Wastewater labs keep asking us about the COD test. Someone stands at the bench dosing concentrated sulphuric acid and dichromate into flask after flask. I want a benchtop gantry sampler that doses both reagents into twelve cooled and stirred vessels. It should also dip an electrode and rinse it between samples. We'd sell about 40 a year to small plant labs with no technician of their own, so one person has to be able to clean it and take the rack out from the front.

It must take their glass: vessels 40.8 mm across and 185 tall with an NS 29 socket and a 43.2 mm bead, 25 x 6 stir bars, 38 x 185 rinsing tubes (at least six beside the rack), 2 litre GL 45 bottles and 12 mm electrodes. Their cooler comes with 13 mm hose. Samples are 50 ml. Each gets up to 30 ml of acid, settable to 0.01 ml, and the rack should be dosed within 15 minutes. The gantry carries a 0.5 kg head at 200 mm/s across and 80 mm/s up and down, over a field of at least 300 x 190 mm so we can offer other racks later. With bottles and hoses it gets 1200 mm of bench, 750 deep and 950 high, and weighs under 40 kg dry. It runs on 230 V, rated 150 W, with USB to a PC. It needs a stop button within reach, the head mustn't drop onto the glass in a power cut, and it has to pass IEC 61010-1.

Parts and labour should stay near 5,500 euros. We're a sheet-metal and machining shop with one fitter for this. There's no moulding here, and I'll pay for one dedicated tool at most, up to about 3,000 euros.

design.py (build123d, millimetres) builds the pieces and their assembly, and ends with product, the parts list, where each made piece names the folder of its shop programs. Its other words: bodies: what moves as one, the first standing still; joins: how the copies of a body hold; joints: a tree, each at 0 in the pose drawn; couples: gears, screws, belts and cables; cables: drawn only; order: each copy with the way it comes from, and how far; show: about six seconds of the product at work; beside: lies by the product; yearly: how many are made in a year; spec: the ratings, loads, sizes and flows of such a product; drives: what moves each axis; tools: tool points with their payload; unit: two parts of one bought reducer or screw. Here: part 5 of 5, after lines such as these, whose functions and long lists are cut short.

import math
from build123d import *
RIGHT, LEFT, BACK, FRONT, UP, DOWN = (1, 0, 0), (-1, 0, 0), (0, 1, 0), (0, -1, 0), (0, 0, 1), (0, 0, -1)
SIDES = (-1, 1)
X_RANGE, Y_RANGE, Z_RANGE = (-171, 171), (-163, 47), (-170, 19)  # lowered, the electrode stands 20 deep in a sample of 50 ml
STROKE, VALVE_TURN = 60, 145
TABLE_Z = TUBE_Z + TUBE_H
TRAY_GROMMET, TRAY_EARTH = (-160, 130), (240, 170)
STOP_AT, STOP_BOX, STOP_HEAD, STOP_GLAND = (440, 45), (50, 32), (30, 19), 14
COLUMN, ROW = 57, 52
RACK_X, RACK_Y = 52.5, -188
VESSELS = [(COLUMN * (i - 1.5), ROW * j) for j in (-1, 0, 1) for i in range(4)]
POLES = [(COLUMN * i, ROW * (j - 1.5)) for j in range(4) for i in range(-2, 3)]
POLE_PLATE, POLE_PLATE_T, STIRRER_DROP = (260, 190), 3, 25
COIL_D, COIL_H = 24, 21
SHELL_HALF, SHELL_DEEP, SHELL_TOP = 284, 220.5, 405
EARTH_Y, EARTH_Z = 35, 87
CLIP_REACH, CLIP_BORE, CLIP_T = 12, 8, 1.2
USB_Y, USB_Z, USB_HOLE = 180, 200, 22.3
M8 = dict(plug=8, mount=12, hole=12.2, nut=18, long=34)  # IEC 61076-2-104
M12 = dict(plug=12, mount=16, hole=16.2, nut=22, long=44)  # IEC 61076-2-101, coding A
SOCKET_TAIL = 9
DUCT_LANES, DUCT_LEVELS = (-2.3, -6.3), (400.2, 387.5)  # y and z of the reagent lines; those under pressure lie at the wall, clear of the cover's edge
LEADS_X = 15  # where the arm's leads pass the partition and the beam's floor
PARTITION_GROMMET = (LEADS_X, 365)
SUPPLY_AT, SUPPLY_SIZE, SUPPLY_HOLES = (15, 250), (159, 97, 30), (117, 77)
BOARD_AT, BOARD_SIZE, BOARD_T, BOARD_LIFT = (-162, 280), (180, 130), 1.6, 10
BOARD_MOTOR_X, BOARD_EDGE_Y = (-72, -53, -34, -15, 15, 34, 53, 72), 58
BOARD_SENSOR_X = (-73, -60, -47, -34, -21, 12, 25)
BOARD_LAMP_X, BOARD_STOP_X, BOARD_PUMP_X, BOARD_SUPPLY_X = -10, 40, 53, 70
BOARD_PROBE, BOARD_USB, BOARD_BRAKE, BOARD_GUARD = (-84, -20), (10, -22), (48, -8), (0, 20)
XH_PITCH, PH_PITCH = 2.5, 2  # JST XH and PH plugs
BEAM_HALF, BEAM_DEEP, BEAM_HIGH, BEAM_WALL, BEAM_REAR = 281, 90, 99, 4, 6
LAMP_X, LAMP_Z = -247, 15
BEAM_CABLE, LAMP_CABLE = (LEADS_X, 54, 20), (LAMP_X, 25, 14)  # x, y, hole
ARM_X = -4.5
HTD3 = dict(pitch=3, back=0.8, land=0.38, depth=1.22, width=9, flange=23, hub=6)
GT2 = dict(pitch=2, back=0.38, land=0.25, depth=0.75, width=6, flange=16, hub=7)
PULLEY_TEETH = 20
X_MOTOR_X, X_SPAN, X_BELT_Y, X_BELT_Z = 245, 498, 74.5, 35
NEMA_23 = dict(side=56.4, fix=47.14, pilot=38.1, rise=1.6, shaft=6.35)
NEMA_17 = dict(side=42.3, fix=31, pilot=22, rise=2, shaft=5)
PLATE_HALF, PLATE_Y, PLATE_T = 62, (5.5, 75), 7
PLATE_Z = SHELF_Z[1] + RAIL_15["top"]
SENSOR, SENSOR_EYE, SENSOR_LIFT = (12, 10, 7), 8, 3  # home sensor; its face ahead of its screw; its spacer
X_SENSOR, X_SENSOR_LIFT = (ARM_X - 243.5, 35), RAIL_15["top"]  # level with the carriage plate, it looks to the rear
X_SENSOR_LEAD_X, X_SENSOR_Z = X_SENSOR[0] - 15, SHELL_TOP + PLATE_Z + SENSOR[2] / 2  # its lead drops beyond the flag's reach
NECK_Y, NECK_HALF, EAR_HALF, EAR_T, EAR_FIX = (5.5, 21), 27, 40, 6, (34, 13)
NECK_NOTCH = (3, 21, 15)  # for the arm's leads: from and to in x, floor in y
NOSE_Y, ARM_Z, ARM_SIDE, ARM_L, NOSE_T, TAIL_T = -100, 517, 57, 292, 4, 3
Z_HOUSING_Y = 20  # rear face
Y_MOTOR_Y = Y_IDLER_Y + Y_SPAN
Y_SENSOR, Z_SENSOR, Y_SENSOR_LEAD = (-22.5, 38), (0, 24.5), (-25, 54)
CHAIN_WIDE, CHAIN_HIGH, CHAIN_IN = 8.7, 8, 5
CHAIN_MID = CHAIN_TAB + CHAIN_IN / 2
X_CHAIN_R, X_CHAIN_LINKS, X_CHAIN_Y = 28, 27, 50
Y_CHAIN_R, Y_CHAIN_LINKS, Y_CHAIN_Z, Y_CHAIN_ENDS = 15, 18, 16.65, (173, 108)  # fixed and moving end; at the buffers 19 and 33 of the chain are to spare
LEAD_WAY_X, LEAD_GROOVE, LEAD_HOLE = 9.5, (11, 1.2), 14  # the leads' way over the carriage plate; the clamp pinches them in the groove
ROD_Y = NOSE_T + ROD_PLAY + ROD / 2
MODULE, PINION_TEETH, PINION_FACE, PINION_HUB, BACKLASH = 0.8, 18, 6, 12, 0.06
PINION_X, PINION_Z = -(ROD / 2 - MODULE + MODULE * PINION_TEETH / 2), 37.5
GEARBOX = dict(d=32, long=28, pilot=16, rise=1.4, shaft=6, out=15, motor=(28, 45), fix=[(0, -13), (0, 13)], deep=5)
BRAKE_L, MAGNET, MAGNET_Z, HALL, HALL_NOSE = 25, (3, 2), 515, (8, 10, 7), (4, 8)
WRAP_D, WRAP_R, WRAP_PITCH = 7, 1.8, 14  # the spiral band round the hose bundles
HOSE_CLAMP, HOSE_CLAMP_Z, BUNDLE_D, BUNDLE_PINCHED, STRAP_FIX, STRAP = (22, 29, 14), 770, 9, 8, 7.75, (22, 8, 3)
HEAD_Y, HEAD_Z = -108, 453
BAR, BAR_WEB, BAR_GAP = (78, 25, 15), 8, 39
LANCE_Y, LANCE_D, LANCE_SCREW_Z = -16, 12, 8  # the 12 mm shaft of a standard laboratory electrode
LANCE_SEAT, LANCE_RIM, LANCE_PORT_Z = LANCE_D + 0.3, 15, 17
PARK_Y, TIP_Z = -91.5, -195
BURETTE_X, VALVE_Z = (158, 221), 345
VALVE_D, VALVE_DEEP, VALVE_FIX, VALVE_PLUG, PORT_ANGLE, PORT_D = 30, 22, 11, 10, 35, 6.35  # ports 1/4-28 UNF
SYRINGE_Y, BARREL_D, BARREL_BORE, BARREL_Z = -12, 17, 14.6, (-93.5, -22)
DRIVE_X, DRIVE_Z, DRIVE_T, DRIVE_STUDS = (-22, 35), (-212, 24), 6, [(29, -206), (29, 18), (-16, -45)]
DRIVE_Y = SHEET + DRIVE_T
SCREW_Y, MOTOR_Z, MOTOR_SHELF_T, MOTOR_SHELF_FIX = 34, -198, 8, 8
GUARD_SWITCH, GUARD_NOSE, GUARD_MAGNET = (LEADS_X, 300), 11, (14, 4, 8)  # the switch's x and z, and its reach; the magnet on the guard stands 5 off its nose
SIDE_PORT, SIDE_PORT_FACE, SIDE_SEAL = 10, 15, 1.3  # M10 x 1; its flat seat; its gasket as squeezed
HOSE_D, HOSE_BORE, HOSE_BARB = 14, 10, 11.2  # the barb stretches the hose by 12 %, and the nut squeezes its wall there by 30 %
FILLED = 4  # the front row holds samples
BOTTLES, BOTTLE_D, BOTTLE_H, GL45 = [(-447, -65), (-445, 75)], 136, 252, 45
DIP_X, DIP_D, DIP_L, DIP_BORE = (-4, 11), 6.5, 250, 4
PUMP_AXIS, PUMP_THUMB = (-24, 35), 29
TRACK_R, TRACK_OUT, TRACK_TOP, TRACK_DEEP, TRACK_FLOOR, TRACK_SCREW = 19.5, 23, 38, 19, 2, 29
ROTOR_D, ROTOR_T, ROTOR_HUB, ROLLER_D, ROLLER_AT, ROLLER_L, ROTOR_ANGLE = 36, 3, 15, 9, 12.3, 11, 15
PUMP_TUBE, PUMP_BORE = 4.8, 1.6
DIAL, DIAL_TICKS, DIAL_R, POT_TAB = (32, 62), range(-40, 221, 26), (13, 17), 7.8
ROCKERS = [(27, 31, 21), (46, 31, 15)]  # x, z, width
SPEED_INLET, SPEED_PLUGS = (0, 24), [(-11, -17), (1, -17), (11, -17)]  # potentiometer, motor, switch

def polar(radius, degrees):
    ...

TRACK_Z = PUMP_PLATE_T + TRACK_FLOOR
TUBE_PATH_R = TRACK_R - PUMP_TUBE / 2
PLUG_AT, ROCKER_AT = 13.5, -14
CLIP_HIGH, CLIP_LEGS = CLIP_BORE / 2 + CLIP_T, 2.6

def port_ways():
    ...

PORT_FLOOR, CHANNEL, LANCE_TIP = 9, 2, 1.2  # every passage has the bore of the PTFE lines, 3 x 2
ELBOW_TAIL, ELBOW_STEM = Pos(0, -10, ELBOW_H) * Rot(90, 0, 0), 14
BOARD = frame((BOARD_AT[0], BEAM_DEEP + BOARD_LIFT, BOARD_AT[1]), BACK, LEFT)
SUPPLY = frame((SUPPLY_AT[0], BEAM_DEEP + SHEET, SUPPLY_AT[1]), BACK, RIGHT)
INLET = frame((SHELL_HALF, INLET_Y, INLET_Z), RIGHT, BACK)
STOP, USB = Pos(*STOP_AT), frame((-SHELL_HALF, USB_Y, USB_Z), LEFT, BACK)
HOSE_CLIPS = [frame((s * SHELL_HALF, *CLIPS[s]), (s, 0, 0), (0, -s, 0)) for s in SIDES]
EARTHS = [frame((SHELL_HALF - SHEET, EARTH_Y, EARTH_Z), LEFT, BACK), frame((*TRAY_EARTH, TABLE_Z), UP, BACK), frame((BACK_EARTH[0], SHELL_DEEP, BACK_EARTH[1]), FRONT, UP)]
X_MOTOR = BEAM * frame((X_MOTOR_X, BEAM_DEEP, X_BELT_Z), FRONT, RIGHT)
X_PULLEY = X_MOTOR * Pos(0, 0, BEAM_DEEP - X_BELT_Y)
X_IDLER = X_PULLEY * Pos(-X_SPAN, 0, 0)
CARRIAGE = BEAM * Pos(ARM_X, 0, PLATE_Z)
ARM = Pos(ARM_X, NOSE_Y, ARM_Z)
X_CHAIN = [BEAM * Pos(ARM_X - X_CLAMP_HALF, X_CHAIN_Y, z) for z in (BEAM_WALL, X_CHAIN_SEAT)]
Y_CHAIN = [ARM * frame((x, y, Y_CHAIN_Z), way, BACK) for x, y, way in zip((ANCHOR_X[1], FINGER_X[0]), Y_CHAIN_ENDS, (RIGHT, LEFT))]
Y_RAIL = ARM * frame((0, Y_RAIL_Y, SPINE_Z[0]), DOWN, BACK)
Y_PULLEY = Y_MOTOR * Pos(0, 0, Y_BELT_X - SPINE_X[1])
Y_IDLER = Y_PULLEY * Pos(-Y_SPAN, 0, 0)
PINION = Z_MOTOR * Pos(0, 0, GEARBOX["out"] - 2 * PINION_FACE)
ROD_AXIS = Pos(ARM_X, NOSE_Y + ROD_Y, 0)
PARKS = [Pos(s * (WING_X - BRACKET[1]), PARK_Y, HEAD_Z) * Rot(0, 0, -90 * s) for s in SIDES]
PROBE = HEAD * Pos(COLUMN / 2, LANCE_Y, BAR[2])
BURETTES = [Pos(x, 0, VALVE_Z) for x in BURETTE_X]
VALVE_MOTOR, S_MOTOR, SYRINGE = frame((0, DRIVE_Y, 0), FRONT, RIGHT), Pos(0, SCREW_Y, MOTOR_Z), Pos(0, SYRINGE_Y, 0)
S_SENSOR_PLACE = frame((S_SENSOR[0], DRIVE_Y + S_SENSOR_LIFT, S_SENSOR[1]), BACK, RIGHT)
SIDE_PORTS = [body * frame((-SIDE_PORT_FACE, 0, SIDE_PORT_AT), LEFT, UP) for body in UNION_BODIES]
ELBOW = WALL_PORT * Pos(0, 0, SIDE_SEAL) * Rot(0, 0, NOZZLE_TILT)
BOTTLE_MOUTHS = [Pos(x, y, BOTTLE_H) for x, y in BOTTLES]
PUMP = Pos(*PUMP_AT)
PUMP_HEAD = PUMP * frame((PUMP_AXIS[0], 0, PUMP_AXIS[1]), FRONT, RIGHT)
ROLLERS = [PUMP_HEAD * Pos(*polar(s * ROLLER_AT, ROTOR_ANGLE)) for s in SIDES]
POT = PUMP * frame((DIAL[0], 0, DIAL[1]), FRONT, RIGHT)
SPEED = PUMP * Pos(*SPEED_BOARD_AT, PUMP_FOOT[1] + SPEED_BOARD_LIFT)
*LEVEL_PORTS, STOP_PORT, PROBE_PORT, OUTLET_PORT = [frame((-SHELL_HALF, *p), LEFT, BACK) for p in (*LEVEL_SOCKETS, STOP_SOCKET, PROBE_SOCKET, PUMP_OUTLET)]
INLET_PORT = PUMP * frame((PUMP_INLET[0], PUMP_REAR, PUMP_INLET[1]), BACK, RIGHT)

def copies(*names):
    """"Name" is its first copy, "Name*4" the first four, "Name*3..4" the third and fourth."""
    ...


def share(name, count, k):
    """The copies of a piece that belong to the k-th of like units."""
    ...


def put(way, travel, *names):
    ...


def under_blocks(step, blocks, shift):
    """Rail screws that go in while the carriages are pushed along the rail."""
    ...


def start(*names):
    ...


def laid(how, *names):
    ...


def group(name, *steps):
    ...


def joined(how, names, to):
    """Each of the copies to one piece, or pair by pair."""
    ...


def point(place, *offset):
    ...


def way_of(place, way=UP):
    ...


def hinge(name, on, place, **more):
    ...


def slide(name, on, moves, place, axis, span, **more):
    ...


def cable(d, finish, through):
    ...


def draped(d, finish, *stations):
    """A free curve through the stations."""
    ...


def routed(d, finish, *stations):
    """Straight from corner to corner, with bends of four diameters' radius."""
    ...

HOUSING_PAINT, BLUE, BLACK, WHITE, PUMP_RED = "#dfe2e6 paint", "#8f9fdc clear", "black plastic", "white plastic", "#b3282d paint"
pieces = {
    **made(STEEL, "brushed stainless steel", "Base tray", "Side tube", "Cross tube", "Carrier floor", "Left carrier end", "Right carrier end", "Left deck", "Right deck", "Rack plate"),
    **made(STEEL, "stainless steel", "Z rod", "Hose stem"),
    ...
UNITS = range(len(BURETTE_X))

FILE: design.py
bodies = {
    "frame": copies("Base tray"),
    "carriage": copies("Carriage plate", "X block*2", "Carriage screw*8", "X belt clamp", "X clamp screw*2", "X belt jaw", "X jaw screw*2", "Saddle", "Saddle screw*2", "Y block",
                       "Y block rear screw*2", "Y block front screw*2", "Finger", "Finger screw*2", "Y belt jaw", "Y jaw screw*2",
                       "X chain end*2..2", "Y chain end*2..2", "Chain screw", "Chain screw*3..3", "Lead clamp", "Lead clamp screw*2"),
    "arm": copies("Spine", "Y rail", "Y rail screw*10", "Y sensor spacer", "Y sensor", "Y sensor screw", "Y motor plate", "Y plate screw*2", "Y motor", "Y motor screw*4", "Y idler pin", "Y belt", "Y buffer*2",
                  "Tail cap", "Tail screw*2", "Arm cover", "Cover screw*4", "Cover tail screw*2", "Z housing", "Z housing screw*2", "Nose cap", "Nose screw*3", "Z sensor", "Z sensor screw",
                  "Z motor", "Z brake", "Z motor screw*2", "Rod guide*2", "Chain anchor", "Anchor screw*2", "Y chain end", "Chain screw*2..2"),
    "head": copies("Z rod", "Z magnet", "Z stop screw", "Z foot", "Z foot screw*2", "Hose clamp", "Hose clamp screw", "Hose strap", "Strap screw*2", "Head dowel*2", "Head bar", "Head frame",
                   "Frame screw*2", "Hose stem", "Head knob", "Probe", "Probe ring", "Probe cap", "Probe screw"),
    "x pulley": copies("X motor shaft", "X pulley", "X set screw*2"),
    "x idler": copies("X idler"),
    "y pulley": copies("Y motor shaft", "Y pulley", "Y set screw*2"),
    "y idler": copies("Y idler"),
    "z pinion": copies("Z motor shaft", "Z pinion", "Z set screw"),
    **{f"plunger {k + 1}": copies(*[share(n, c, k) for n, c in (("Plunger slide", 1), ("Plunger block", 1), ("Slide screw", 4), ("Lead nut", 1), ("Lead nut screw", 2), ("Plunger", 1), ("Plunger screw", 1))]) for k in UNITS},
    **{f"lead screw {k + 1}": copies(share("Lead screw", 1, k)) for k in UNITS},
    **{f"valve {k + 1}": copies(share("Valve motor shaft", 1, k), share("Valve stem", 1, k), share("Valve plug", 1, k)) for k in UNITS},
    "pump": copies("Pump motor shaft", "Pump rotor", "Roller pin*2"),
    "speed dial": copies("Potentiometer shaft", "Speed knob", "Speed knob cap"),
    **{f"roller {k + 1}": copies(share("Pump roller", 1, k)) for k in (0, 1)},
}

# Set screws, and all screws of carriage, arm, rod, slides and motors, are locked with thread glue.
joins = [
    *[[side, other, "weld"] for side in copies("Side tube*2") for other in copies("Base tray", "Cross tube")],  # TIG, from below
    *joined("press", "Tube plug*2", "Side tube*2"), *joined("press", "Tube plug*3..4", "Side tube*2"),
    *joined("crimp", "Shell nut*3", "Cross tube"), *joined("crimp", "Shell nut*4..5", "Side tube"), *joined("crimp", "Shell nut*6..7", "Side tube*2..2"),
    *joined("crimp", "Foot nut*2", "Side tube"), *joined("crimp", "Foot nut*3..4", "Side tube*2..2"),
    *joined("press", "Tray nut*5", "Base tray"), *joined("press", "Stirrer standoff*4", "Base tray"), *joined("press", "Pole core*20", "Pole plate"),
    *[j for name in ("Beam nut*4", "Back nut*4", "Inlet nut*2", "Clip nut*2", "Guard stud*6", "Burette stud*6") for j in joined("press", name, "Shell")],
    *joined("press", "Roof nut*2", "Back cover"), *joined("press", "Board standoff*6", "Partition"),
    *joined("press", "Mains plug", "Mains inlet"),  # plugged in, and held by its contacts
    *joined("press", "Beam bush", "Beam"), *joined("press", "Lamp bush", "Beam"), *joined("glue", "Z magnet", "Z rod"),
    *joined("glue", "Lamp", "Beam"), *joined("press", "Y idler pin", "Z housing"), *joined("press", "Rod guide*2", "Z housing"),
    *joined("press", "X buffer*2", "X stop*2"), *joined("press", "Y buffer", "Z housing"), *joined("press", "Y buffer*2..2", "Tail cap"),
    *joined("press", "Head dowel*2", "Z foot"), *joined("rests", "Head bar*2..2", "Parking bracket*2..2"),
    *joined("glue", "Hose stem*2", "Head frame*2"),
    *[[f"{shelf} shelf-{k}", shield, "glue"] for shelf in ("Upper", "Lower", "Drip") for k, shield in ((1, "Left shield-1"), (2, "Right shield-1"))],  # solvent-welded, as the trough is
    *joined("rests", "Parking tube*2", "Lower shelf"), *joined("rests", "Parking tube*3..4", "Lower shelf*2..2"),
    *[[f"Trough {wall}-1", "Trough floor-1", "glue"] for wall in ("front", "back", "left", "right")],
    *[[f"Trough {end}-1", f"Trough {wall}-1", "glue"] for end in ("left", "right") for wall in ("front", "back")],
    *joined("glue", "Trough peg*2", "Trough floor"),
    *joined("rests", "Trough floor", "Base tray"), *joined("rests", "Carrier floor", "Trough floor"),
    *joined("press", "Carrier nut*4", "Carrier floor"), *joined("press", "Post stud*5", "Carrier floor"),
    *joined("press", "Deck nut*2", "Left deck"), *joined("press", "Deck nut*3..4", "Right deck"),
    *joined("glue", "Sleeve ring*7", "Tube sleeve*7"), *joined("rests", "Rinsing tube*7", "Carrier floor"),
    *[["Rack plate-2", post, "rests"] for post in copies("Rack post*4")],
    *joined("rests", "Collar ring*12", "Rack plate"),
    *joined("rests", "Stir bar*12", "Vessel*12"), *joined("rests", f"Sample*{FILLED}", f"Vessel*{FILLED}"),
    *joined("rests", "Suction tube*2", "Cap insert*2"), *joined("rests", "Level probe*2", "Cap insert*2"),
    *[j for name in ("Hood nut*2", "Pump head nut*2", "Speed board standoff*4") for j in joined("press", name, "Pump chassis")],
    *joined("snap", "Direction switch", "Pump chassis"), *joined("snap", "Pump switch", "Pump chassis"),
    *joined("glue", "Pump foot*4", "Pump chassis"), *joined("press", "Roller pin*2", "Pump rotor"), *joined("press", "Speed knob", "Potentiometer shaft"),
]


def burette_steps(k):
    def own(name, count=1):
        return share(name, count, k)

    return [
        group(f"plunger drive {k}", start(own("Plunger motor"), own("Lead screw"), own("Lead nut")), put(UP, 120, own("Motor shelf")), put(UP, 30, own("Plunger motor screw", 4)),
              put(UP, 40, own("Plunger slide")), put(DOWN, 15, own("Lead nut screw", 2))),
        group(f"burette {k}", start(own("Burette plate")), put(BACK, 30, own("Plunger rail"), own("Plunger block")), put(BACK, 20, f"Plunger rail screw*{5 * k + 1}..{5 * k + 3}"),
              under_blocks(put(BACK, 20, f"Plunger rail screw*{5 * k + 4}..{5 * k + 5}"), own("Plunger block"), (0, 0, -45)),
              put(BACK, 20, own("Plunger sensor spacer")), put(BACK, 20, own("Plunger sensor")), put(BACK, 25, own("Plunger sensor screw")),
              put(BACK, 60, f"@plunger drive {k}"), put(FRONT, 30, own("Motor shelf screw", 2)),
              put(BACK, 40, own("Slide screw", 4)), put(BACK, 30, own("Valve motor"), own("Valve motor shaft")), put(FRONT, 20, own("Valve motor screw", 2))),
        put(BACK, 260, f"@burette {k}"), put(BACK, 60, own("Burette nut", len(DRIVE_STUDS))),
        group(f"valve {k}", start(own("Valve body"), own("Valve flange"), own("Valve stem"), own("Valve plug")), put(DOWN, 20, own("Syringe cap"), own("Syringe barrel"), own("Plunger")),
              *[put(way, 20, share("Tube fitting", 1, 2 * k + i)) for i, way in enumerate(port_ways()[1:])]),
        put(FRONT, 40, f"@valve {k}"), put(FRONT, 40, own("Valve screw", 2)), put(DOWN, 25, own("Plunger screw")),
    ]


def head_steps(k, out, *tools):
    return [group(f"head {k}", start(share("Head bar", 1, k)), put(UP, 20, share("Head frame", 1, k)), put(DOWN, 30, share("Frame screw", 2, k)), put(UP, 30, share("Hose stem", 1, k)), *tools)]


def shield_steps(k, name, inward):
    return [group(name, start(name), put(inward, 120, *[share(shelf, 1, k) for shelf in ("Upper shelf", "Lower shelf", "Drip shelf")]), put(UP, 280, share("Parking tube", 2, k)),
                  put(inward, 60, share("Parking bracket", 1, k)), put(-Vector(inward), 20, share("Bracket washer", 2, k)), put(-Vector(inward), 20, share("Bracket screw", 2, k)))]


def carrier_steps(k, side, out, sleeves):
    inward = -Vector(out)
    return [group(f"{side} end", start(f"{side} carrier end"), put(UP, 20, share("Handle", 1, k)), put(DOWN, 15, share("Handle screw", 2, k))),
            put(out, 80, f"@{side} end"), put(out, 15, share("Carrier screw", 2, k)),
            group(f"{side} deck", start(f"{side} deck"), put(inward, 5, share("Deck nut", 2, k)), put(UP, 50, f"Tube sleeve*{sleeves}"), put(DOWN, 50, f"Sleeve ring*{sleeves}")),
            {"put": [f"@{side} deck"], "path": [list(inward * 22), [0, 0, 90]]}, put(out, 15, share("Deck screw", 2, k))]


def earth_steps(k):
    inward = Vector(way_of(EARTHS[k]))
    return [put(-inward, 15, share("Earth screw", 1, k)), *[put(inward, 15, share(name, 1, k)) for name in ("Earth terminal", "Earth washer", "Earth nut")]]


def socket_steps(place, socket, nut, plug):
    out = Vector(way_of(place))
    return [put(out, 15, socket), put(-out, 10, nut), put(out, 15, plug)]


order = [
    start("Base tray"), put(DOWN, 10, "Tray nut*5"), put(UP, 30, "Stirrer standoff*4", "Locating screw*2"),
    group("cross tube", start("Cross tube"), put(UP, 15, "Shell nut*3")), put(DOWN, 50, "@cross tube"),
    put(LEFT, 30, "Side tube"), put(RIGHT, 30, "Side tube*2..2"), put(UP, 15, "Shell nut*4..7"), put(DOWN, 20, "Foot nut*4"),
    put(FRONT, 20, "Tube plug*2"), put(BACK, 20, "Tube plug*3..4"), put(DOWN, 25, "Rubber foot*4"), put(UP, 10, "Tray grommet"), *earth_steps(1),
    group("stirrer", start("Pole plate"), put(UP, 30, "Stirrer coil*20"), put(UP, 30, "Pole core*20")), put(DOWN, 50, "@stirrer"), put(DOWN, 30, "Stirrer screw*4"),
    group("shell", start("Shell"), put(DOWN, 5, "Beam nut*4"), put(FRONT, 5, "Back nut*4"), put(LEFT, 5, "Inlet nut*2", "Clip nut*2..2"), put(RIGHT, 5, "Clip nut"), put(BACK, 15, "Guard stud*6"),
          put(FRONT, 15, "Burette stud*6")),
    put(UP, 50, "@shell"), put(UP, 20, "Shell screw*7"),

    *earth_steps(0), *[step for k, place in enumerate(LEVEL_PORTS) for step in socket_steps(place, *[share(name, 1, k) for name in ("Panel socket", "Socket nut", "Lead plug")])],
    *socket_steps(STOP_PORT, "Stop socket", "Socket nut*3..3", "Stop plug"), *socket_steps(PROBE_PORT, "Electrode socket", "Socket nut*4..4", "Electrode plug"),
    *socket_steps(OUTLET_PORT, "Pump socket", "Pump socket nut", "Pump plug"),
    put(FRONT, 15, "Guard switch"), put(BACK, 10, "Socket nut*5..5"),
    group("beam", start("Beam"), {"put": ["Lamp-1"], "path": [[0, 10, 0], [-45, 0, 0]]}, put(DOWN, 10, "Beam bush", "Lamp bush"), put(UP, 100, "X chain end"), put(UP, 100, "Chain floor screw"),
          put(UP, 60, "X rail", "X block*2"), put(UP, 50, "X rail screw*4", "X rail screw*9..12"),
          under_blocks(put(UP, 50, "X rail screw*5..8"), "X block*2", (130, 0, 0)), put(UP, 50, "X sensor spacer"), put(UP, 50, "X sensor"), put(UP, 50, "X sensor screw"),
          group("left stop", start("X stop"), put(RIGHT, 10, "X buffer")), put(UP, 50, "@left stop"),
          group("right stop", start("X stop*2..2"), put(LEFT, 10, "X buffer*2..2")), put(UP, 50, "@right stop"), put(UP, 50, "X stop screw*2"),
          group("x motor", start("X motor", "X motor shaft"), put(FRONT, 25, "X pulley"), put(UP, 10, "X set screw"), put(RIGHT, 10, "X set screw*2..2")), put(BACK, 40, "@x motor"), put(BACK, 50, "X motor screw*4"),
          put(LEFT, 50, "X idler", "X idler hub"), put(BACK, 10, "X idler washer"), put(BACK, 25, "X idler screw"),
          group("x clamp", start("X belt clamp"), put(UP, 30, "X chain end*2..2"), put(UP, 30, "Chain screw")),
          group("carriage", start("Carriage plate"), put(DOWN, 20, "@x clamp"), put(UP, 25, "X clamp screw*2"), put(DOWN, 15, "X belt jaw"), put(DOWN, 20, "X jaw screw*2")),
          put(UP, 80, "@carriage"), put(UP, 30, "Carriage screw*8"), put(UP, 20, "Lead clamp"), put(UP, 20, "Lead clamp screw*2"), laid("threaded", "X belt")),
    put(UP, 120, "@beam"), put(UP, 110, "Beam screw*4"),
    put(LEFT, 20, "End cap"), put(RIGHT, 20, "End cap*2..2"), put(LEFT, 20, "End cap screw*3"), put(RIGHT, 20, "End cap screw*4..6"), put(UP, 20, "Top strip"), put(UP, 20, "Strip screw*5"),
    group("arm", start("Spine"), put(DOWN, 20, "Y rail", "Y block"), put(DOWN, 20, "Y rail screw*2", "Y rail screw*5..10"),
          under_blocks(put(DOWN, 20, "Y rail screw*3..4"), "Y block", (0, 70, 0)), put(DOWN, 20, "Y sensor spacer"), put(DOWN, 20, "Y sensor"), put(DOWN, 20, "Y sensor screw"),
          put(UP, 20, "Z sensor"), put(UP, 20, "Z sensor screw"),
          put(UP, 20, "Chain anchor"), put(DOWN, 20, "Anchor screw*2"), put(UP, 20, "Y chain end"), put(RIGHT, 20, "Chain screw*2..2"),
          group("saddle", start("Saddle"), put(UP, 20, "Finger"), put(DOWN, 20, "Finger screw*2"), put(LEFT, 20, "Y chain end*2..2"), put(LEFT, 20, "Chain screw*3..3")),
          {"put": ["@saddle"], "path": [[3, 0, 0], [0, 0, -50]]},
          put(DOWN, 25, "Y block rear screw*2", "Y block front screw*2"),
          group("y motor", start("Y motor", "Y motor shaft"), put(RIGHT, 25, "Y motor plate"), put(RIGHT, 15, "Y motor screw*4"), put(RIGHT, 25, "Y pulley"), put(UP, 10, "Y set screw"),
                put(BACK, 10, "Y set screw*2..2")),
          put(UP, 60, "@y motor"), put(RIGHT, 25, "Y plate screw*2"),
          group("z drive", start("Z motor", "Z motor shaft", "Z brake"), put(FRONT, 20, "Z pinion"), put(UP, 10, "Z set screw"), put(FRONT, 25, "Z housing"), put(FRONT, 25, "Z motor screw*2"),
                put(RIGHT, 25, "Y idler pin"), put(RIGHT, 15, "Y idler"), put(BACK, 10, "Y buffer"), put(FRONT, 20, "Rod guide*2")),
          put(FRONT, 125, "@z drive"), put(FRONT, 30, "Z housing screw*2"), laid("threaded", "Y belt"), put(UP, 6, "Y belt jaw"), put(UP, 20, "Y jaw screw*2"),
          group("tail", start("Tail cap"), put(FRONT, 10, "Y buffer*2..2")), put(BACK, 20, "@tail"), put(BACK, 20, "Tail screw*2"),
          put(UP, 70, "Arm cover"), put(LEFT, 15, "Cover screw*2", "Cover tail screw*2"), put(RIGHT, 15, "Cover screw*3..4"),
          group("rod", start("Z rod"), put(BACK, 15, "Z stop screw", "Z magnet"), put(FRONT, 20, "Z foot"), put(FRONT, 25, "Z foot screw*2"), put(FRONT, 15, "Head dowel*2"), put(FRONT, 20, "Hose clamp"),
                put(BACK, 25, "Hose clamp screw"), put(FRONT, 10, "Hose strap"), put(FRONT, 15, "Strap screw*2")),
          put(FRONT, 40, "@rod"), put(FRONT, 30, "Nose cap"), put(FRONT, 20, "Nose screw*3")),
    put(UP, 80, "@arm"), put(UP, 90, "Saddle screw*2"),
    *burette_steps(0), *burette_steps(1),
    group("partition", start("Partition"), put(FRONT, 15, "Board standoff*6"), put(BACK, 10, "Partition grommet"), put(BACK, 20, "Power supply"), put(FRONT, 15, "Supply washer*4"),
          put(FRONT, 15, "Supply screw*4"), put(BACK, 20, "Controller board"), put(BACK, 15, "Board screw*6")),
    put(BACK, 150, "@partition"), put(BACK, 140, "Partition screw*3"), put(UP, 15, "Partition foot screw*3"),
    put(RIGHT, 40, "Mains inlet", "Mains rocker"), put(RIGHT, 15, "Inlet screw*2"), put(RIGHT, 30, "Mains plug"),
    *[put(out, 15, share(name, 1, k)) for k, out in enumerate((LEFT, RIGHT)) for name in ("Hose clip", "Clip washer", "Clip screw")],
    put(LEFT, 40, "USB socket"), put(RIGHT, 50, "Panel nut"),
    group("back cover", start("Back cover"), put(RIGHT, 5, "Roof nut"), put(LEFT, 5, "Roof nut*2..2"), *earth_steps(2)),
    put(BACK, 150, "@back cover"), put(BACK, 15, "Back screw*4"), put(LEFT, 15, "Roof screw"), put(RIGHT, 15, "Roof screw*2..2"),
    put(FRONT, 20, "Duct spacer*2"), put(FRONT, 20, "Duct cover"), put(FRONT, 25, "Duct knob*2"),
    put(FRONT, 20, "Guard standoff*4", "Shield standoff*2"), group("guard", start("Guard"), put(BACK, 15, "Guard magnet"), put(FRONT, 15, "Magnet screw")), {"put": ["@guard"], "path": [[0, -10, 0], [-600, 0, 0]]},
    *shield_steps(0, "Left shield", RIGHT), *shield_steps(1, "Right shield", LEFT), put(FRONT, 300, "@Left shield"), put(FRONT, 300, "@Right shield"), put(FRONT, 30, "Shield knob*6"),
    group("trough", start("Trough floor"), put(UP, 20, "Trough front", "Trough back"), put(LEFT, 20, "Trough left"), put(RIGHT, 20, "Trough right"), put(UP, 120, "Trough peg*2"),
          put(LEFT, 20, "Union gasket*2"), put(RIGHT, 25, "Union elbow*2"), put(LEFT, 40, "Union*2"),
          *[put(way_of(port), 15, name) for k, port in enumerate(SIDE_PORTS) for name in (share("Port gasket", 1, k), ("Vent plug", "Hose nipple")[k])],
          put(LEFT, 25, "Hose coupling*2"), put(LEFT, 15, "Port gasket*3..3"), put(LEFT, 25, "Hose elbow"), put(RIGHT, 25, "Nozzle")),
    {"put": ["@trough"], "path": [[0, 0, 8], [0, -310, 0]]},
    group("carrier", start("Carrier floor"), put(RIGHT, 5, "Carrier nut*2"), put(LEFT, 5, "Carrier nut*3..4"), put(DOWN, 15, "Post stud*5"), put(UP, 20, "Rack post*4", "Key post"),
          *carrier_steps(0, "Left", LEFT, "1..4"), *carrier_steps(1, "Right", RIGHT, "5..7"), put(UP, 120, "Rinsing tube*7")),
    {"put": ["@carrier"], "path": [[0, 0, 115], [0, -280, 0]]},
    *[group(f"vessel {k}", start(share("Collar ring", 1, k)), put(UP, 150, share("Vessel", 1, k)), put(UP, 50, share("Vessel collar", 1, k)), put(UP, 200, share("Stir bar", 1, k)),
            *[laid("poured", share("Sample", 1, k))] * (k < FILLED)) for k in range(len(VESSELS))],
    group("rack", start("Rack plate"), put(FRONT, 20, "Handle*3..3"), put(BACK, 20, "Handle*4..4"), put(BACK, 15, "Handle screw*5..6"), put(FRONT, 15, "Handle screw*7..8"),
          put(DOWN, 20, "Rack spacer*4"), put(UP, 15, "Rack screw*4"), put(DOWN, 20, "Rack plate*2..2"), put(DOWN, 15, "Rack screw*5..8"), *[put(UP, 150, f"@vessel {k}") for k in range(len(VESSELS))]),
    {"put": ["@rack"], "path": [[0, 0, 125], [0, -230, 0]]},
    *head_steps(0, FRONT, put(UP, 220, "Probe", "Probe ring", "Probe cap"), put(RIGHT, 15, "Probe screw")), put(FRONT, 200, "@head 0"), put(FRONT, 30, "Head knob"),
    *head_steps(1, LEFT), put(UP, 60, "@head 1"), put(UP, 230, "Lance*2"), put(UP, 20, "Lance fitting*2"), put(BACK, 10, "Lance screw"), put(FRONT, 10, "Lance screw*2..2"),
    *[step for k in range(len(BOTTLES)) for step in (
        group(f"bottle {k}", start(share("Bottle", 1, k)), put(UP, 20, share("Cap insert", 1, k)), put(UP, 40, share("Bottle cap", 1, k)),
              put(UP, 260, share("Suction tube", 1, k), share("Suction coupling", 1, k)), put(UP, 260, share("Level probe", 1, k), share("Level probe cap", 1, k))),
        put(LEFT, 100, f"@bottle {k}"))],
    group("pump", start("Pump chassis"), put(FRONT, 5, "Hood nut*2"), put(BACK, 5, "Pump head nut*2"), put(DOWN, 15, "Speed board standoff*4"), put(DOWN, 10, "Pump foot*4"),
          *socket_steps(INLET_PORT, "Pump inlet", "Pump socket nut*2..2", "Pump coupler"),
          {"put": copies("Pump motor", "Pump motor shaft"), "path": [[0, 22, 0], [0, 0, 80]]}, put(FRONT, 15, "Pump motor screw*4"),
          put(UP, 80, "Speed board"), put(UP, 80, "Speed board screw*4"),
          put(BACK, 30, "Potentiometer", "Potentiometer shaft"), put(FRONT, 25, "Potentiometer nut"), put(FRONT, 25, "Speed knob", "Speed knob cap"),
          put(FRONT, 30, "Direction switch", "Direction rocker"), put(FRONT, 30, "Pump switch", "Pump rocker"),
          group("rotor", start("Pump rotor"), put(FRONT, 20, "Roller pin*2"), put(BACK, 15, "Pump roller*2")),
          group("pump head", start("Pump track"), put(BACK, 30, "@rotor"), put(BACK, 30, "Pump tube"), put(BACK, 20, "Pump floor"), put(BACK, 20, "Pump plate"), put(FRONT, 30, "Track screw")),
          put(FRONT, 30, "@pump head"), put(FRONT, 20, "Pump thumb screw*2"), put(UP, 90, "Pump hood"), put(BACK, 15, "Hood screw*2")),
    put(RIGHT, 100, "@pump"), put(UP, 100, "Stop switch", "Stop button"),
]


def plug(u, v, lane):
    """From a plug on the controller board to a lane behind it."""
    x, y, z = point(BOARD, u, v, BOARD_T + 1)
    return [(x, y, z), (x, lane, z)]


def motor_plug(k, pair=0):
    return plug(BOARD_MOTOR_X[k] + XH_PITCH * pair, BOARD_EDGE_Y, 140 + 5 * k + pair)


def sensor_plug(k, pin=0):
    return plug(BOARD_SENSOR_X[k] + XH_PITCH * pin, -BOARD_EDGE_Y, 130 + 3 * k)


def past_partition(lead, u, v, y):
    (x, lane, _), level = lead[-1], PARTITION_GROMMET[1] + v
    return [*lead, (x, lane, level), (LEADS_X + u, lane, level), (LEADS_X + u, y, level)]


def into_beam(lead, u, y):
    """Through the partition's grommet, and up through the bush in the beam's floor."""
    return [*past_partition(lead, u, y - BEAM_CABLE[1] + 3, y), (LEADS_X + u, y, SHELL_TOP + BEAM_WALL + CHAIN_MID)]


def chain_loop(ends, radius, links, bodies, u=0, v=0):
    """Through an energy chain from its fixed end to its moving one; u across it, v toward its outside."""
    a, b = (Vector(point(end, 0, 0, CHAIN_MID)) for end in ends)
    along, across = Vector(way_of(ends[0], LEFT)), Vector(way_of(ends[0]))
    reach = (10 * links - math.pi * radius + (b - a).dot(along)) / 2 + radius + v
    start, aside = a - across * v + along.cross(across) * u, across * 2 * (radius + v)
    corner = start + along * reach
    return [bodies[0], tuple(start), (*corner, radius + v), bodies[1], (*(corner + aside), radius + v), tuple(start + aside + along * (b - a).dot(along))]


X_LOOP, Y_LOOP = (X_CHAIN, X_CHAIN_R, X_CHAIN_LINKS, ("frame", "carriage")), (Y_CHAIN, Y_CHAIN_R, Y_CHAIN_LINKS, ("arm", "carriage"))
ARM_LEADS, ARM_LEAD_D, ARM_LEAD_PITCH = 8, 1.3, 1.5  # PTFE leads: three abreast in the chains, side by side in the groove


def to_arm(k, lead, *end):
    """Through the X chain, under the clamp on the carriage, up the saddle's notch and through the Y chain; end is given in the arm."""
    d, u, v, lane = ARM_LEAD_D, ARM_LEAD_PITCH * (k % 3 - 1), ARM_LEAD_PITCH * (1 - k // 3), ARM_LEAD_D * (k - (ARM_LEADS - 1) / 2)
    _, low, *turn, high = chain_loop(*X_LOOP, u, v)
    _, fixed, first, _, second, moving = chain_loop(*Y_LOOP, u, v)
    x, y, groove = ARM_X + LEAD_WAY_X + lane, (NECK_NOTCH[2] + NECK_Y[1]) / 2 + 0.5, SHELL_TOP + PLATE_Z + PLATE_T - LEAD_GROOVE[1] / 2
    riser, bend = (moving[0] + 1.5, y + u / 2), 3 * d
    return routed(d, GREY, *into_beam(lead, 2 * v, low[1])[:-1], (LEADS_X + 2 * v, *low[1:], bend), *turn, (x, *high[1:], bend), (x, high[1], groove, bend), (x, y, groove, bend),
                  (*riser, ARM_Z - 11, bend), (*riser, ARM_Z + 3), (moving[0], riser[1], ARM_Z + 10), (moving[0], riser[1], moving[2], bend), second, "arm", first,
                  (fixed[0], fixed[1] + 27 + 2 * k, fixed[2]), *[point(ARM, *p[:3]) + list(p[3:]) for p in end])


def burette_leads(k):
    x, drop, low = BURETTE_X[k], 120 + 8 * k, VALVE_Z + MOTOR_Z - 33
    valve, motor, home = motor_plug(3 + k), motor_plug(1 + k), sensor_plug(3 + k)
    eye = point(BURETTES[k] * S_SENSOR_PLACE, 0, -SENSOR[1] / 2, SENSOR[2] / 2)
    return [
        routed(3, BLACK, *valve, (x, valve[1][1], VALVE_Z), (x, DRIVE_Y + GEARBOX["long"] + GEARBOX["motor"][1], VALVE_Z)),
        routed(4, BLACK, *motor, (drop, motor[1][1], 325), (drop, motor[1][1], low), (x, motor[1][1], low), (x, SCREW_Y + NEMA_17["side"] / 2, low)),
        routed(2, GREY, *home, (eye[0], home[1][1], 300), (*eye[:2], 300), eye),
    ]


def port(k, side, reach):
    return point(BURETTES[k] * SYRINGE * Rot(0, side * PORT_ANGLE, 0), 0, 0, reach)


def at_clip(k, ahead):
    return point(HOSE_CLIPS[k], SIDES[k] * ahead, CLIP_REACH, CLIP_HIGH)


def from_plug(place, size=M8):
    return [point(place, 0, 0, size["long"] + z) for z in (0, 10)]


def from_socket(place):
    return [point(place, 0, 0, -SOCKET_TAIL - z) for z in (0, 10)]


def reagent_lines(k, colour, bottle, loop, lance):
    """PTFE tube 3 x 2, from a bottle through the duct to its valve, and from there up the right bundle to its lance."""
    top, lane, hose = point(BOTTLE_MOUTHS[bottle], DIP_X[0], 0, 128), DUCT_LANES[k], PORT_FLOOR + 14
    inlet, outlet, clip = port(k, -1, 50 - 5 * k), port(k, 1, 50), at_clip(1, 20)
    wall, (high, low) = DUCT_LANES[0], DUCT_LEVELS
    rise = [(outlet[0], wall, low)] if k else [(outlet[0], wall, outlet[2]), (outlet[0] + 10, wall, high)]
    tip = point(PARKS[1], lance * COLUMN / 2, LANCE_Y, BAR[2] + LANCE_PORT_Z + 14)
    return [
        draped(3, WHITE, top, (*top[:2], top[2] + 8), *loop, (-BEAM_HALF, lane, 400), (-BEAM_HALF + 15, lane, high)),
        routed(3, WHITE, (-BEAM_HALF + 15, lane, high), (inlet[0] - 10, lane, high), (inlet[0], lane, inlet[2]), port(k, -1, 36), port(k, -1, hose)),
        routed(3, WHITE, port(k, 1, hose), port(k, 1, 36), *rise, (clip[0] + 3, wall, DUCT_LEVELS[k]), (clip[0], 70, clip[2]), clip),
        draped(3, WHITE, (314, PARK_Y + 2 * k - 1, 545), (313, (PARK_Y + tip[1]) / 2, 524), (*tip[:2], tip[2] + 8), tip),
        *[draped(4.5, colour, *ends) for ends in ((top, (*top[:2], top[2] + 8)), (port(k, -1, hose), port(k, -1, 38)), (port(k, 1, hose), port(k, 1, 38)), (tip, (*tip[:2], tip[2] + 10)))],
    ]


def level_leads(k, *loop):
    top, lead = point(BOTTLE_MOUTHS[k], DIP_X[1], 0, 150), sensor_plug(5 + k)
    return [draped(3.5, GREY, top, (*top[:2], top[2] + 6), *loop, *from_plug(LEVEL_PORTS[k])[::-1]), draped(2, GREY, *from_socket(LEVEL_PORTS[k]), (lead[1][0] - 20, 160, 170), lead[1], lead[0])]


def supply_terminal(k):
    x, y, z = point(SUPPLY, SUPPLY_SIZE[0] / 2 - 8, 9.5 * (k - 3), 18)
    return [(x, 138 + 3 * k, z), (x, y, z)]


def mains_core(k, colour):
    x, y, z = point(INLET, 6 * k - 6, 0, -24)
    end = supply_terminal(6 - k)
    return routed(2.5, colour, (x, y, z), (108 + 4 * k, y, z), (108 + 4 * k, end[0][1], z), (108 + 4 * k, *end[0][1:]), *end)


def earth_link(k, start, end, *way):
    """From one earth terminal to the next; start and end are angles on their rings."""
    return draped(2.5, EARTH, point(EARTHS[k], *polar(4, start), 1.4), point(EARTHS[k], *polar(14, start), 3), *way, point(EARTHS[k + 1], *polar(14, end), 3), point(EARTHS[k + 1], *polar(4, end), 1.4))


def spiral_wrap(bundle, first, last):
    """The band round a bundle, between two of its stations; a point at each quarter turn."""
    stations, side, through = bundle["through"][first:last + 1], Vector(RIGHT), []
    for (body, a, leaving), (_, b, arriving) in zip(stations, stations[1:]):
        handle = math.dist(a, b) / 3
        span = Edge.make_bezier(a, Vector(a) + Vector(leaving) * handle, Vector(b) - Vector(arriving) * handle, b)
        count = round(4 * span.length / WRAP_PITCH)
        for k in range(count):
            along = span % (k / count)
            side = along.cross(side).normalized()
            through.append((body, span @ (k / count) + side * WRAP_R, along * WRAP_PITCH + along.cross(side) * math.tau * WRAP_R))
    return cable(WRAP_D, BLACK, through)


def pump_hose(side, *way):
    """The pump's tube runs on in one length, under the base."""
    ends = [point(PUMP_HEAD, side * TUBE_PATH_R - u, TRACK_TOP + v, TRACK_Z + w) for u, v, w in ((0, 7, ROLLER_L / 2), (3, 10, 13))]
    return draped(PUMP_TUBE, "#aeb6dc plastic", *ends, (400, -201 - 6 * side, 66 - 6 * side), (344, -185 - 4 * side, 35 - 3 * side), (292, -150 - 6 * side, 5), (230, -120 - 6 * side, 3), *way)


def coil_links():
    """Both phases run from coil to coil, up and down the columns."""
    chain = [Vector(RACK_X + x, RACK_Y + y, STIRRER_Z) for x, y in sorted(POLES, key=lambda p: (p[0], p[1] if round(p[0] / COLUMN) % 2 else -p[1]))]
    for a, b in zip(chain, chain[1:]):
        middle = (a + b) / 2 + Vector(0, math.copysign(10, a.Y - RACK_Y) if a.Y == b.Y else 0, 0)
        start, end = (p + (middle - p).normalized() * COIL_D / 2 for p in (a, b))
        yield draped(3, BLACK, tuple(start), tuple(middle), tuple(end))


def pump_leads(plug, pins, pitch, x, z, y):
    """Single cores from a plug on the speed board to the tags of a part on the front panel."""
    for k in range(pins):
        u = k - (pins - 1) / 2
        foot = point(SPEED, plug[0] + u * pitch, plug[1], BOARD_T + 1)
        yield routed(1.5, BLACK, foot, (*foot[:2], z), point(PUMP, x + 6 * u, 35, z), point(PUMP, x + 6 * u, y, z))


STIRRER_Z, GREY, EARTH = TABLE_Z - STIRRER_DROP + 10, "grey plastic", "#9bb52a plastic"
FIRST_COIL = (RACK_X - 2 * COLUMN, RACK_Y + 1.5 * ROW)
BUNDLE_Y = NOSE_Y + ROD_Y - HOSE_CLAMP[1] + BUNDLE_PINCHED / 2
Z_MOTOR_L = GEARBOX["long"] + GEARBOX["motor"][1]
BUNDLES = [
    draped(BUNDLE_D, BLACK, "head", (ARM_X, -121, 590), *[(ARM_X, BUNDLE_Y, z) for z in (700, 756, 778)], (-26, -100, 803), (-76, -50, 810), (-131, 10, 786), "frame", (-183, 80, 726),
           (-229, 160, 621), (-254, 205, 545), (-285, 245, 480), (-300, 295, 370), (-302, 305, 260), (-298, 265, 225), (-292, 225, 268), *[at_clip(0, u) for u in (-20, -8, 8, 20)]),
    draped(BUNDLE_D, BLACK, (314, PARK_Y, 545), (313, PARK_Y, 640), (311, -92, 738), (309, -70, 795), (305, -12, 812), (296, 70, 777), (280, 165, 660), (268, 258, 478), (225, 275, 380),
           (190, 272, 285), (212, 265, 228), (255, 260, 250), (266, 255, 330), (279, 245, 392), (297, 213, 402), (303, 182, 372), (295, 158, 341), *[at_clip(1, u) for u in (-20, -8, 8, 20)]),
]

# Supply rails
#   230 V: cord, inlet with switch and fuse T 3.15 A, three cores to the power supply. Shell, base tray and back cover each have an earth screw and wire.
#   24 V, 6.5 A: power supply, two cores of 1 mm2 to the controller board, fused there with 6.3 A.
#   24 V for the drives, 5.5 A at most: through a MOSFET and a relay. The relay closes first, without current; then the MOSFET brings the drivers' capacitors up in 15 ms.
#     The stop button has a break contact for each of the two (four-core lead; unplugged, it stops the drives too), and the guard's switch has a contact in series with each. The processor sees the rail fall and keeps both off until
#     the PC resets it. At each start it proves that neither passes current alone: the MOSFET, then 0.2 s for a bleeder to empty the net between them, then the relay.
#   5 V, 1 A: step-down module on the board, for the processor, the sensors and the lamp. 3.3 V from the processor's module. USB lead from the panel socket to the processor.
# Drives, each on a DRV8825 module (1.5 A) with a step and a direction line of its own, and a keyed JST XH plug (3 A); the RP2040's state machines make the steps
#   X motor and the two plunger motors, set to 1.5 A: four cores of 0.5 mm2. Two valve motors, 0.67 A: four cores of 0.25 mm2.
#   Y motor, 1.3 A, and Z motor, 0.67 A: two pairs of 0.14 mm2 each, through both energy chains. Stirrer coils, two phases of 0.5 A, enabled apart from the axes: lead through the tray.
#   Z brake, 0.15 A: its own MOSFET and fuse of 0.5 A, two cores through the chains. It closes without current, and holds 43 N at the rod against the 8 N of rod, head and payload.
#   Pump motor, 0.5 A, peak 1 A: its own MOSFET and fuse of 2 A, a lead with an M12 plug at each end, then the pump's switch, its speed board (limit 1.2 A) and the direction switch.
# Inputs of the processor
#   Home sensors of X, Y, Z and both plungers, and the two level probes: three cores each. Electrode: coaxial lead in the left bundle, to an amplifier.
#   The steppers run open loop. Each valve finds its zero where its steel stem meets its steel stop, and the lead screws lock themselves.
#   Whatever lies outside the housing is plugged in at a socket of its own kind; inside, every grommet and hole passes the plugs of its leads.
# Plugs on the boards: two of one series and pin count have the same pin-out
#   Controller board: supply VH 2; motors XH 4; sensors XH 3; brake and pump XH 2; stop button and guard switch PH 4; electrode PH 3; lamp PH 2.
#   Speed board: supply VH 2; potentiometer XH 3; motor XH 2; switch PH 2 (2 A).
cables = [
    # Hose bundles, each with a loop of slack behind the housing, and their wrap. The left one is smooth where it flexes most
    *BUNDLES, *[spiral_wrap(BUNDLES[k], *run) for k, run in ((0, (0, 2)), (0, (3, 6)), (0, (7, 15)), (1, (0, 17)))],
    # Electrode lead, and the line through which the pump rinses the electrode; both run in the left bundle
    draped(3.5, BLACK, "head", point(PROBE, 0, 0, 116), point(PROBE, 0, 0, 122), (16, -123, 603), (0, -121, 616)),
    draped(3.5, BLACK, at_clip(0, 20), at_clip(0, 28), (-303, 128, 283), (-324, 138, 268), (-343, 162, 255), (-343, 181, 250), *from_plug(PROBE_PORT)[::-1]),
    draped(2.5, BLACK, *from_socket(PROBE_PORT), (-200, 170, 250), *plug(*BOARD_PROBE, 135)[::-1]),
    draped(3, WHITE, "head", (ARM_X, -126, 598), (-1, -128, 566), (6, -129, 546), (15, -130, 510), point(PROBE, -LANCE_RIM / 2, 0, 25)),
    draped(9, "#2f5fb5 plastic", "head", (3.5, -129, 553), (8, -129, 539)),
    # Reagents, cooling water and the pump's hoses
    *reagent_lines(0, "#d8c838 plastic", 1, [(-440, 75, 408), (-412, 75, 418), (-373, 70, 412), (-333, 52, 380), (-312, 35, 345), (-302, 10, 360), (-296, -2.3, 390)], 1),
    *reagent_lines(1, "#d8283c plastic", 0, [(-443, -60, 417), (-423, -40, 428), (-398, -20, 416), (-345, -10, 400)], -1),
    draped(HOSE_D, "#2456b8 plastic", *[point(SIDE_PORTS[1], 0, 0, SIDE_SEAL + u) for u in (4, 16)], (-284, -122, 150), (-284, -97, 155), *[point(ELBOW * ELBOW_TAIL, 0, 0, u) for u in (16, 4)]),
    pump_hose(1, (150, -60, 2.5), (110, 120, 2.5), (90, 320, 2.5)),  # from the laboratory's can of rinsing water
    pump_hose(-1, (100, -60, 2.5), (-200, 80, 2.5), (-275, 95, 2.5), (-296, 97, 20), (-290, 100, 70), (-289, 105, 240), (-289, 125, 280), at_clip(0, 20)),
    # Mains and 24 V
    draped(6.5, BLACK, point(INLET, 0, PLUG_AT, 69), point(INLET, 0, PLUG_AT, 76), (378, 126, 92), (386, 152, 60), (354, 200, 24), (305, 250, 4), (200, 300, 3.3)),
    mains_core(0, "brown plastic"), mains_core(1, "blue plastic"), mains_core(2, EARTH),
    routed(2.5, EARTH, point(INLET, 0, -12, -24), point(INLET, 0, -12, -48), (236, EARTH_Y + 25, 100), (SHELL_HALF - 14, EARTH_Y + 25, 100), point(EARTHS[0], 4, 0, 1.4)),
    earth_link(0, 90, 180, (272, 50, 60), (246, 120, 56)), earth_link(1, 90, 180, (205, 185, 60), (215, 205, 66)),
    routed(5, BLACK, *supply_terminal(0)[::-1], (86.5, 138, 170), (BOARD_AT[0] - BOARD_SUPPLY_X, 160, 170), *plug(BOARD_SUPPLY_X, -BOARD_EDGE_Y, 160)[::-1]),
    # The stop button's lead, with its slack behind the housing, and the PC's
    draped(4, BLACK, *[point(STOP, 0, STOP_BOX[0] / 2 + STOP_GLAND + y, STOP_BOX[1] / 2) for y in (0, 8)], (424, 130, 4), (379, 193, 2), (333, 247, 2), (288, 260, 2), (150, 268, 2), (0, 250, 2),
           (-70, 268, 2), (0, 286, 2), (70, 274, 6), (0, 258, 6), (-200, 272, 2), (-292, 232, 2), (-335, 212, 30), (-356, 200, 100), (-347, 188, 145), *from_plug(STOP_PORT)[::-1]),
    draped(3, BLACK, *from_socket(STOP_PORT), (-220, 165, 185), *plug(BOARD_STOP_X, -BOARD_EDGE_Y, 130)[::-1]),
    routed(3, BLACK, *past_partition(plug(*BOARD_GUARD, 126), 0, -5.8, 40), (GUARD_SWITCH[0], 40, GUARD_SWITCH[1]), (GUARD_SWITCH[0], SOCKET_TAIL, GUARD_SWITCH[1])),
    routed(4, BLACK, point(USB, 0, 0, -25), (BOARD_AT[0] - BOARD_USB[0] - 20, USB_Y, USB_Z), *plug(*BOARD_USB, 150)[::-1]),
    # Motors and sensors
    routed(4, BLACK, *motor_plug(0), (X_MOTOR_X - 60, 140, 380), (X_MOTOR_X, 120, 380), point(X_MOTOR, 0, -NEMA_23["side"] / 2, -30)),
    *burette_leads(0), *burette_leads(1),
    *[routed(CHAIN_HIGH, BLACK, *chain_loop(*loop)) for loop in (X_LOOP, Y_LOOP)],  # the energy chains, drawn without their links
    *[to_arm(k, motor_plug(5, s), (s - 12.5, 215, 41), (s - 12.5, Y_MOTOR_Y - NEMA_17["side"] / 2, 41)) for k, s in enumerate(SIDES)],
    *[to_arm(k, motor_plug(6, s), (-12, 204, 45 + s), (12, 150, 45 + s), (12, Z_HOUSING_Y + Z_MOTOR_L - 8, 45 + s, 6), (PINION_X + GEARBOX["motor"][0] / 2, Z_HOUSING_Y + Z_MOTOR_L - 8, 45 + s))
      for k, s in enumerate(SIDES, 2)],
    to_arm(4, sensor_plug(1), (-22, 208, 32), (Y_SENSOR_LEAD[0], 150, 32), (Y_SENSOR_LEAD[0], 125, 16), (*Y_SENSOR_LEAD, 16, 5), (*Y_SENSOR_LEAD, 0, 5),
           (Y_SENSOR_LEAD[0], Y_SENSOR[1] + SENSOR[1] / 2, 0)),
    *[to_arm(k, sensor_plug(2, s), (-8, 212, 50 + s), (9.5, 150, 50 + s), (9.5, Z_SENSOR[1] - s, 50 + s), (9.5, Z_SENSOR[1] - s, 15.5, 4), (Z_SENSOR[0] + HALL[1] / 2, Z_SENSOR[1] - s, 15.5))
      for k, s in enumerate(SIDES, 5)],
    to_arm(7, plug(*BOARD_BRAKE, 134), (-18, 216, PINION_Z), (PINION_X, 160, PINION_Z), (PINION_X, Z_HOUSING_Y + Z_MOTOR_L + BRAKE_L, PINION_Z)),
    routed(1.5, GREY, *into_beam(sensor_plug(0), 0, 57.5), (-10, 61, 411), (X_SENSOR_LEAD_X, 61, 411), (X_SENSOR_LEAD_X, 51, 474, 5), (X_SENSOR_LEAD_X, X_SENSOR[1], 474, 5),
           (X_SENSOR_LEAD_X, X_SENSOR[1], X_SENSOR_Z, 5), (X_SENSOR[0] - SENSOR[1] / 2, X_SENSOR[1], X_SENSOR_Z)),
    *[routed(1.5, GREY, *past_partition(plug(BOARD_LAMP_X + s * PH_PITCH / 2, -BOARD_EDGE_Y, 152 + s), s - 5, 0, LAMP_CABLE[1]), (LAMP_X + s, LAMP_CABLE[1], PARTITION_GROMMET[1]),
             (LAMP_X + s, LAMP_CABLE[1], SHELL_TOP + LAMP_Z), (LAMP_X + s, BEAM_WALL + 5, SHELL_TOP + LAMP_Z)) for s in SIDES],
    *level_leads(0, (-422, -55, 422), (-410, -20, 395), (-394, 2, 315), (-371, 20, 200), (-354, 95, 128)),
    *level_leads(1, (-420, 85, 420), (-400, 110, 390), (-375, 135, 300), (-360, 148, 170), (-348, 154, 124)),
    routed(4, BLACK, (FIRST_COIL[0], FIRST_COIL[1] + COIL_D / 2, STIRRER_Z), (FIRST_COIL[0], -70, STIRRER_Z), (-95, -30, 16), (TRAY_GROMMET[0], 60, 16), (*TRAY_GROMMET, 16), (*TRAY_GROMMET, 100),
           (motor_plug(7)[1][0], 175, 180), *motor_plug(7)[::-1]),
    *coil_links(),
    # Pump
    draped(2.5, BLACK, point(SPEED, *SPEED_INLET, BOARD_T + 1), point(SPEED, *SPEED_INLET, 16), *from_socket(INLET_PORT)[::-1]),
    draped(4, BLACK, *from_plug(INLET_PORT, M12), (488, 50, 30), (478, 90, 6), (436, 133, 2), (385, 195, 2), (338, 252, 2), (290, 266, 2), (200, 310, 2), (-200, 290, 2), (-300, 240, 2),
           (-350, 203, 22), (-364, 187, 70), (-356, 185, 102), *from_plug(OUTLET_PORT, M12)[::-1]),
    draped(2.5, BLACK, *from_socket(OUTLET_PORT), (-225, 165, 170), *plug(BOARD_PUMP_X, -BOARD_EDGE_Y, 135)[::-1]),
    *pump_leads(SPEED_PLUGS[0], 3, XH_PITCH, *DIAL, 10),
    *[lead for plug_at, pitch, (x, z, _) in zip(SPEED_PLUGS[1:], (XH_PITCH, PH_PITCH), ROCKERS) for lead in pump_leads(plug_at, 2, pitch, x, z + 5, 19.5)],
    *[routed(1.5, BLACK, *[point(PUMP, x, y, z) for x, y, z in ((ROCKERS[0][0] + 3.5 * s, 19.5, 26), (ROCKERS[0][0] + 3.5 * s, 33 + 2 * s, 26), (2 * s, 42 + 2 * s, 35), (2 * s, 112 + 2 * s, 35),
                                                                (PUMP_AXIS[0] - 6 * s, 112 + 2 * s, 35), (PUMP_AXIS[0] - 6 * s, 98, 35))]) for s in SIDES],
]

JOINTS = [
    slide("x", "frame", "carriage", CARRIAGE, RIGHT, X_RANGE), slide("y", "carriage", "arm", Y_RAIL, BACK, Y_RANGE),
    slide("z", "arm", "head", ROD_AXIS * Pos(0, 0, ARM_Z), UP, Z_RANGE, after={"y": RACK_Y + ROW - HEAD_Y - LANCE_Y}),  # no interlock: the controller lowers it only over a station
    hinge("x pulley", "frame", X_PULLEY), hinge("x idler", "frame", X_IDLER), hinge("y pulley", "arm", Y_PULLEY), hinge("y idler", "arm", Y_IDLER), hinge("z pinion", "arm", PINION),
    *[slide(f"plunger {k + 1}", "frame", f"plunger {k + 1}", BURETTES[k] * SYRINGE, UP, (-STROKE, 0)) for k in UNITS],
    *[hinge(f"lead screw {k + 1}", "frame", BURETTES[k] * S_MOTOR) for k in UNITS],
    *[hinge(f"valve {k + 1}", "frame", BURETTES[k] * VALVE_MOTOR, range=[0, VALVE_TURN]) for k in UNITS],
    hinge("pump", "frame", PUMP_HEAD), *[hinge(f"roller {k + 1}", "pump", ROLLERS[k]) for k in (0, 1)],
    hinge("speed dial", "frame", POT, range=[-150, 150], holds_by=copies("Potentiometer", "Potentiometer shaft")),
]

product = {
    "name": "Behr DS 20 dosing sampler",
    "yearly": 40,
    "pieces": pieces,
    "bodies": bodies,
    "joins": joins,
    "joints": JOINTS,
    "couples": [
        {"follows": "x pulley", "drive": "x", "ratio": -360 / (PULLEY_TEETH * HTD3["pitch"]), "between": ["X pulley-1", "X belt clamp-1"], "belt": "X belt-1"},
        {"follows": "x idler", "drive": "x pulley", "between": ["X idler-1", "X pulley-1"], "belt": "X belt-1"},
        {"follows": "y pulley", "drive": "y", "ratio": -360 / (PULLEY_TEETH * GT2["pitch"]), "between": ["Y pulley-1", "Finger-1"], "belt": "Y belt-1"},
        {"follows": "y idler", "drive": "y pulley", "between": ["Y idler-1", "Y pulley-1"], "belt": "Y belt-1"},
        {"follows": "z pinion", "drive": "z", "ratio": 360 / (math.pi * MODULE * PINION_TEETH), "between": ["Z pinion-1", "Z rod-1"]},
        *[{"follows": f"lead screw {k}", "drive": f"plunger {k}", "ratio": -180, "between": [f"Lead screw-{k}", f"Lead nut-{k}"], "unit": True} for k in (1, 2)],
    ],
    "drives": [  # X, Y and Z are rated at half their motors' holding torque, at the current that is set
        {"joint": "x", "by": ["X motor-1", "X motor shaft-1"], "rated": 21, "peak": 42, "speed": 200},
        {"joint": "y", "by": ["Y motor-1", "Y motor shaft-1"], "rated": 20, "peak": 40, "speed": 200},
        {"joint": "z", "by": ["Z motor-1", "Z motor shaft-1"], "rated": 30, "peak": 60, "speed": 80, "brake": True},
        # The thick acid (24 mPa s) is drawn at 5 mm/s at most, with 47 kPa of suction; delivered at full speed it takes 4.2 bar, or 71 N and the seal's friction
        *[{"joint": f"plunger {k}", "by": [f"Plunger motor-{k}", f"Lead screw-{k}"], "rated": 130, "peak": 175, "speed": 20} for k in (1, 2)],
        *[{"joint": f"valve {k}", "by": [f"Valve motor-{k}", f"Valve motor shaft-{k}"], "rated": 0.3, "peak": 0.44, "speed": 360} for k in (1, 2)],
        {"joint": "pump", "by": ["Pump motor-1", "Pump motor shaft-1"], "rated": 0.75, "peak": 1.5, "speed": 600},
    ],
    "tools": [{"on": "Probe-1", "at": point(PROBE, 0, 0, TIP_Z - BAR[2]), "payload_kg": 0.5}],
    "cables": cables,
    "order": order,
    "beside": copies("Bottle*2", "Pump chassis", "Stop switch"),
    "show": [
        {"move": {"x": -COLUMN, "y": -116, "plunger 1": -STROKE, "plunger 2": -STROKE}, "seconds": 1},  # fill the burettes on the way
        {"move": {"z": Z_RANGE[0], "valve 1": VALVE_TURN, "valve 2": VALVE_TURN}, "seconds": 0.8},
        {"move": {"plunger 1": -STROKE / 2, "plunger 2": -STROKE / 2}, "seconds": 0.5},
        {"move": {"z": 0}, "seconds": 0.7},
        {"move": {"x": 3 * COLUMN}, "seconds": 0.9},
        {"move": {"z": Z_RANGE[0]}, "seconds": 0.7},
        {"move": {"plunger 1": 0, "plunger 2": 0, "pump": 540}, "seconds": 0.9},
        {"move": {"z": 0, "valve 1": 0, "valve 2": 0}, "seconds": 0.7},
        {"move": {"x": 0, "y": 0}, "seconds": 0.6},
    ],
    "spec": {
        "grams": 32000,
        "volts": 230,
        "watts": 150,
        "flows": [{"of": "reagent", "in": port(k, side, PORT_FLOOR + 10), "out": point(BURETTES[k] * SYRINGE, 0, 0, BARREL_Z[1]), "bore": 1.8,
                   "open": {f"valve {k + 1}": turn}, "shut": {f"valve {k + 1}": VALVE_TURN - turn}} for k in UNITS for side, turn in zip(SIDES, (0, VALVE_TURN))],
        "mates": [["Beam-1", "NEMA 23"], ["Y motor plate-1", "NEMA 17"], ["Motor shelf-1", "NEMA 17"]],
    },
}
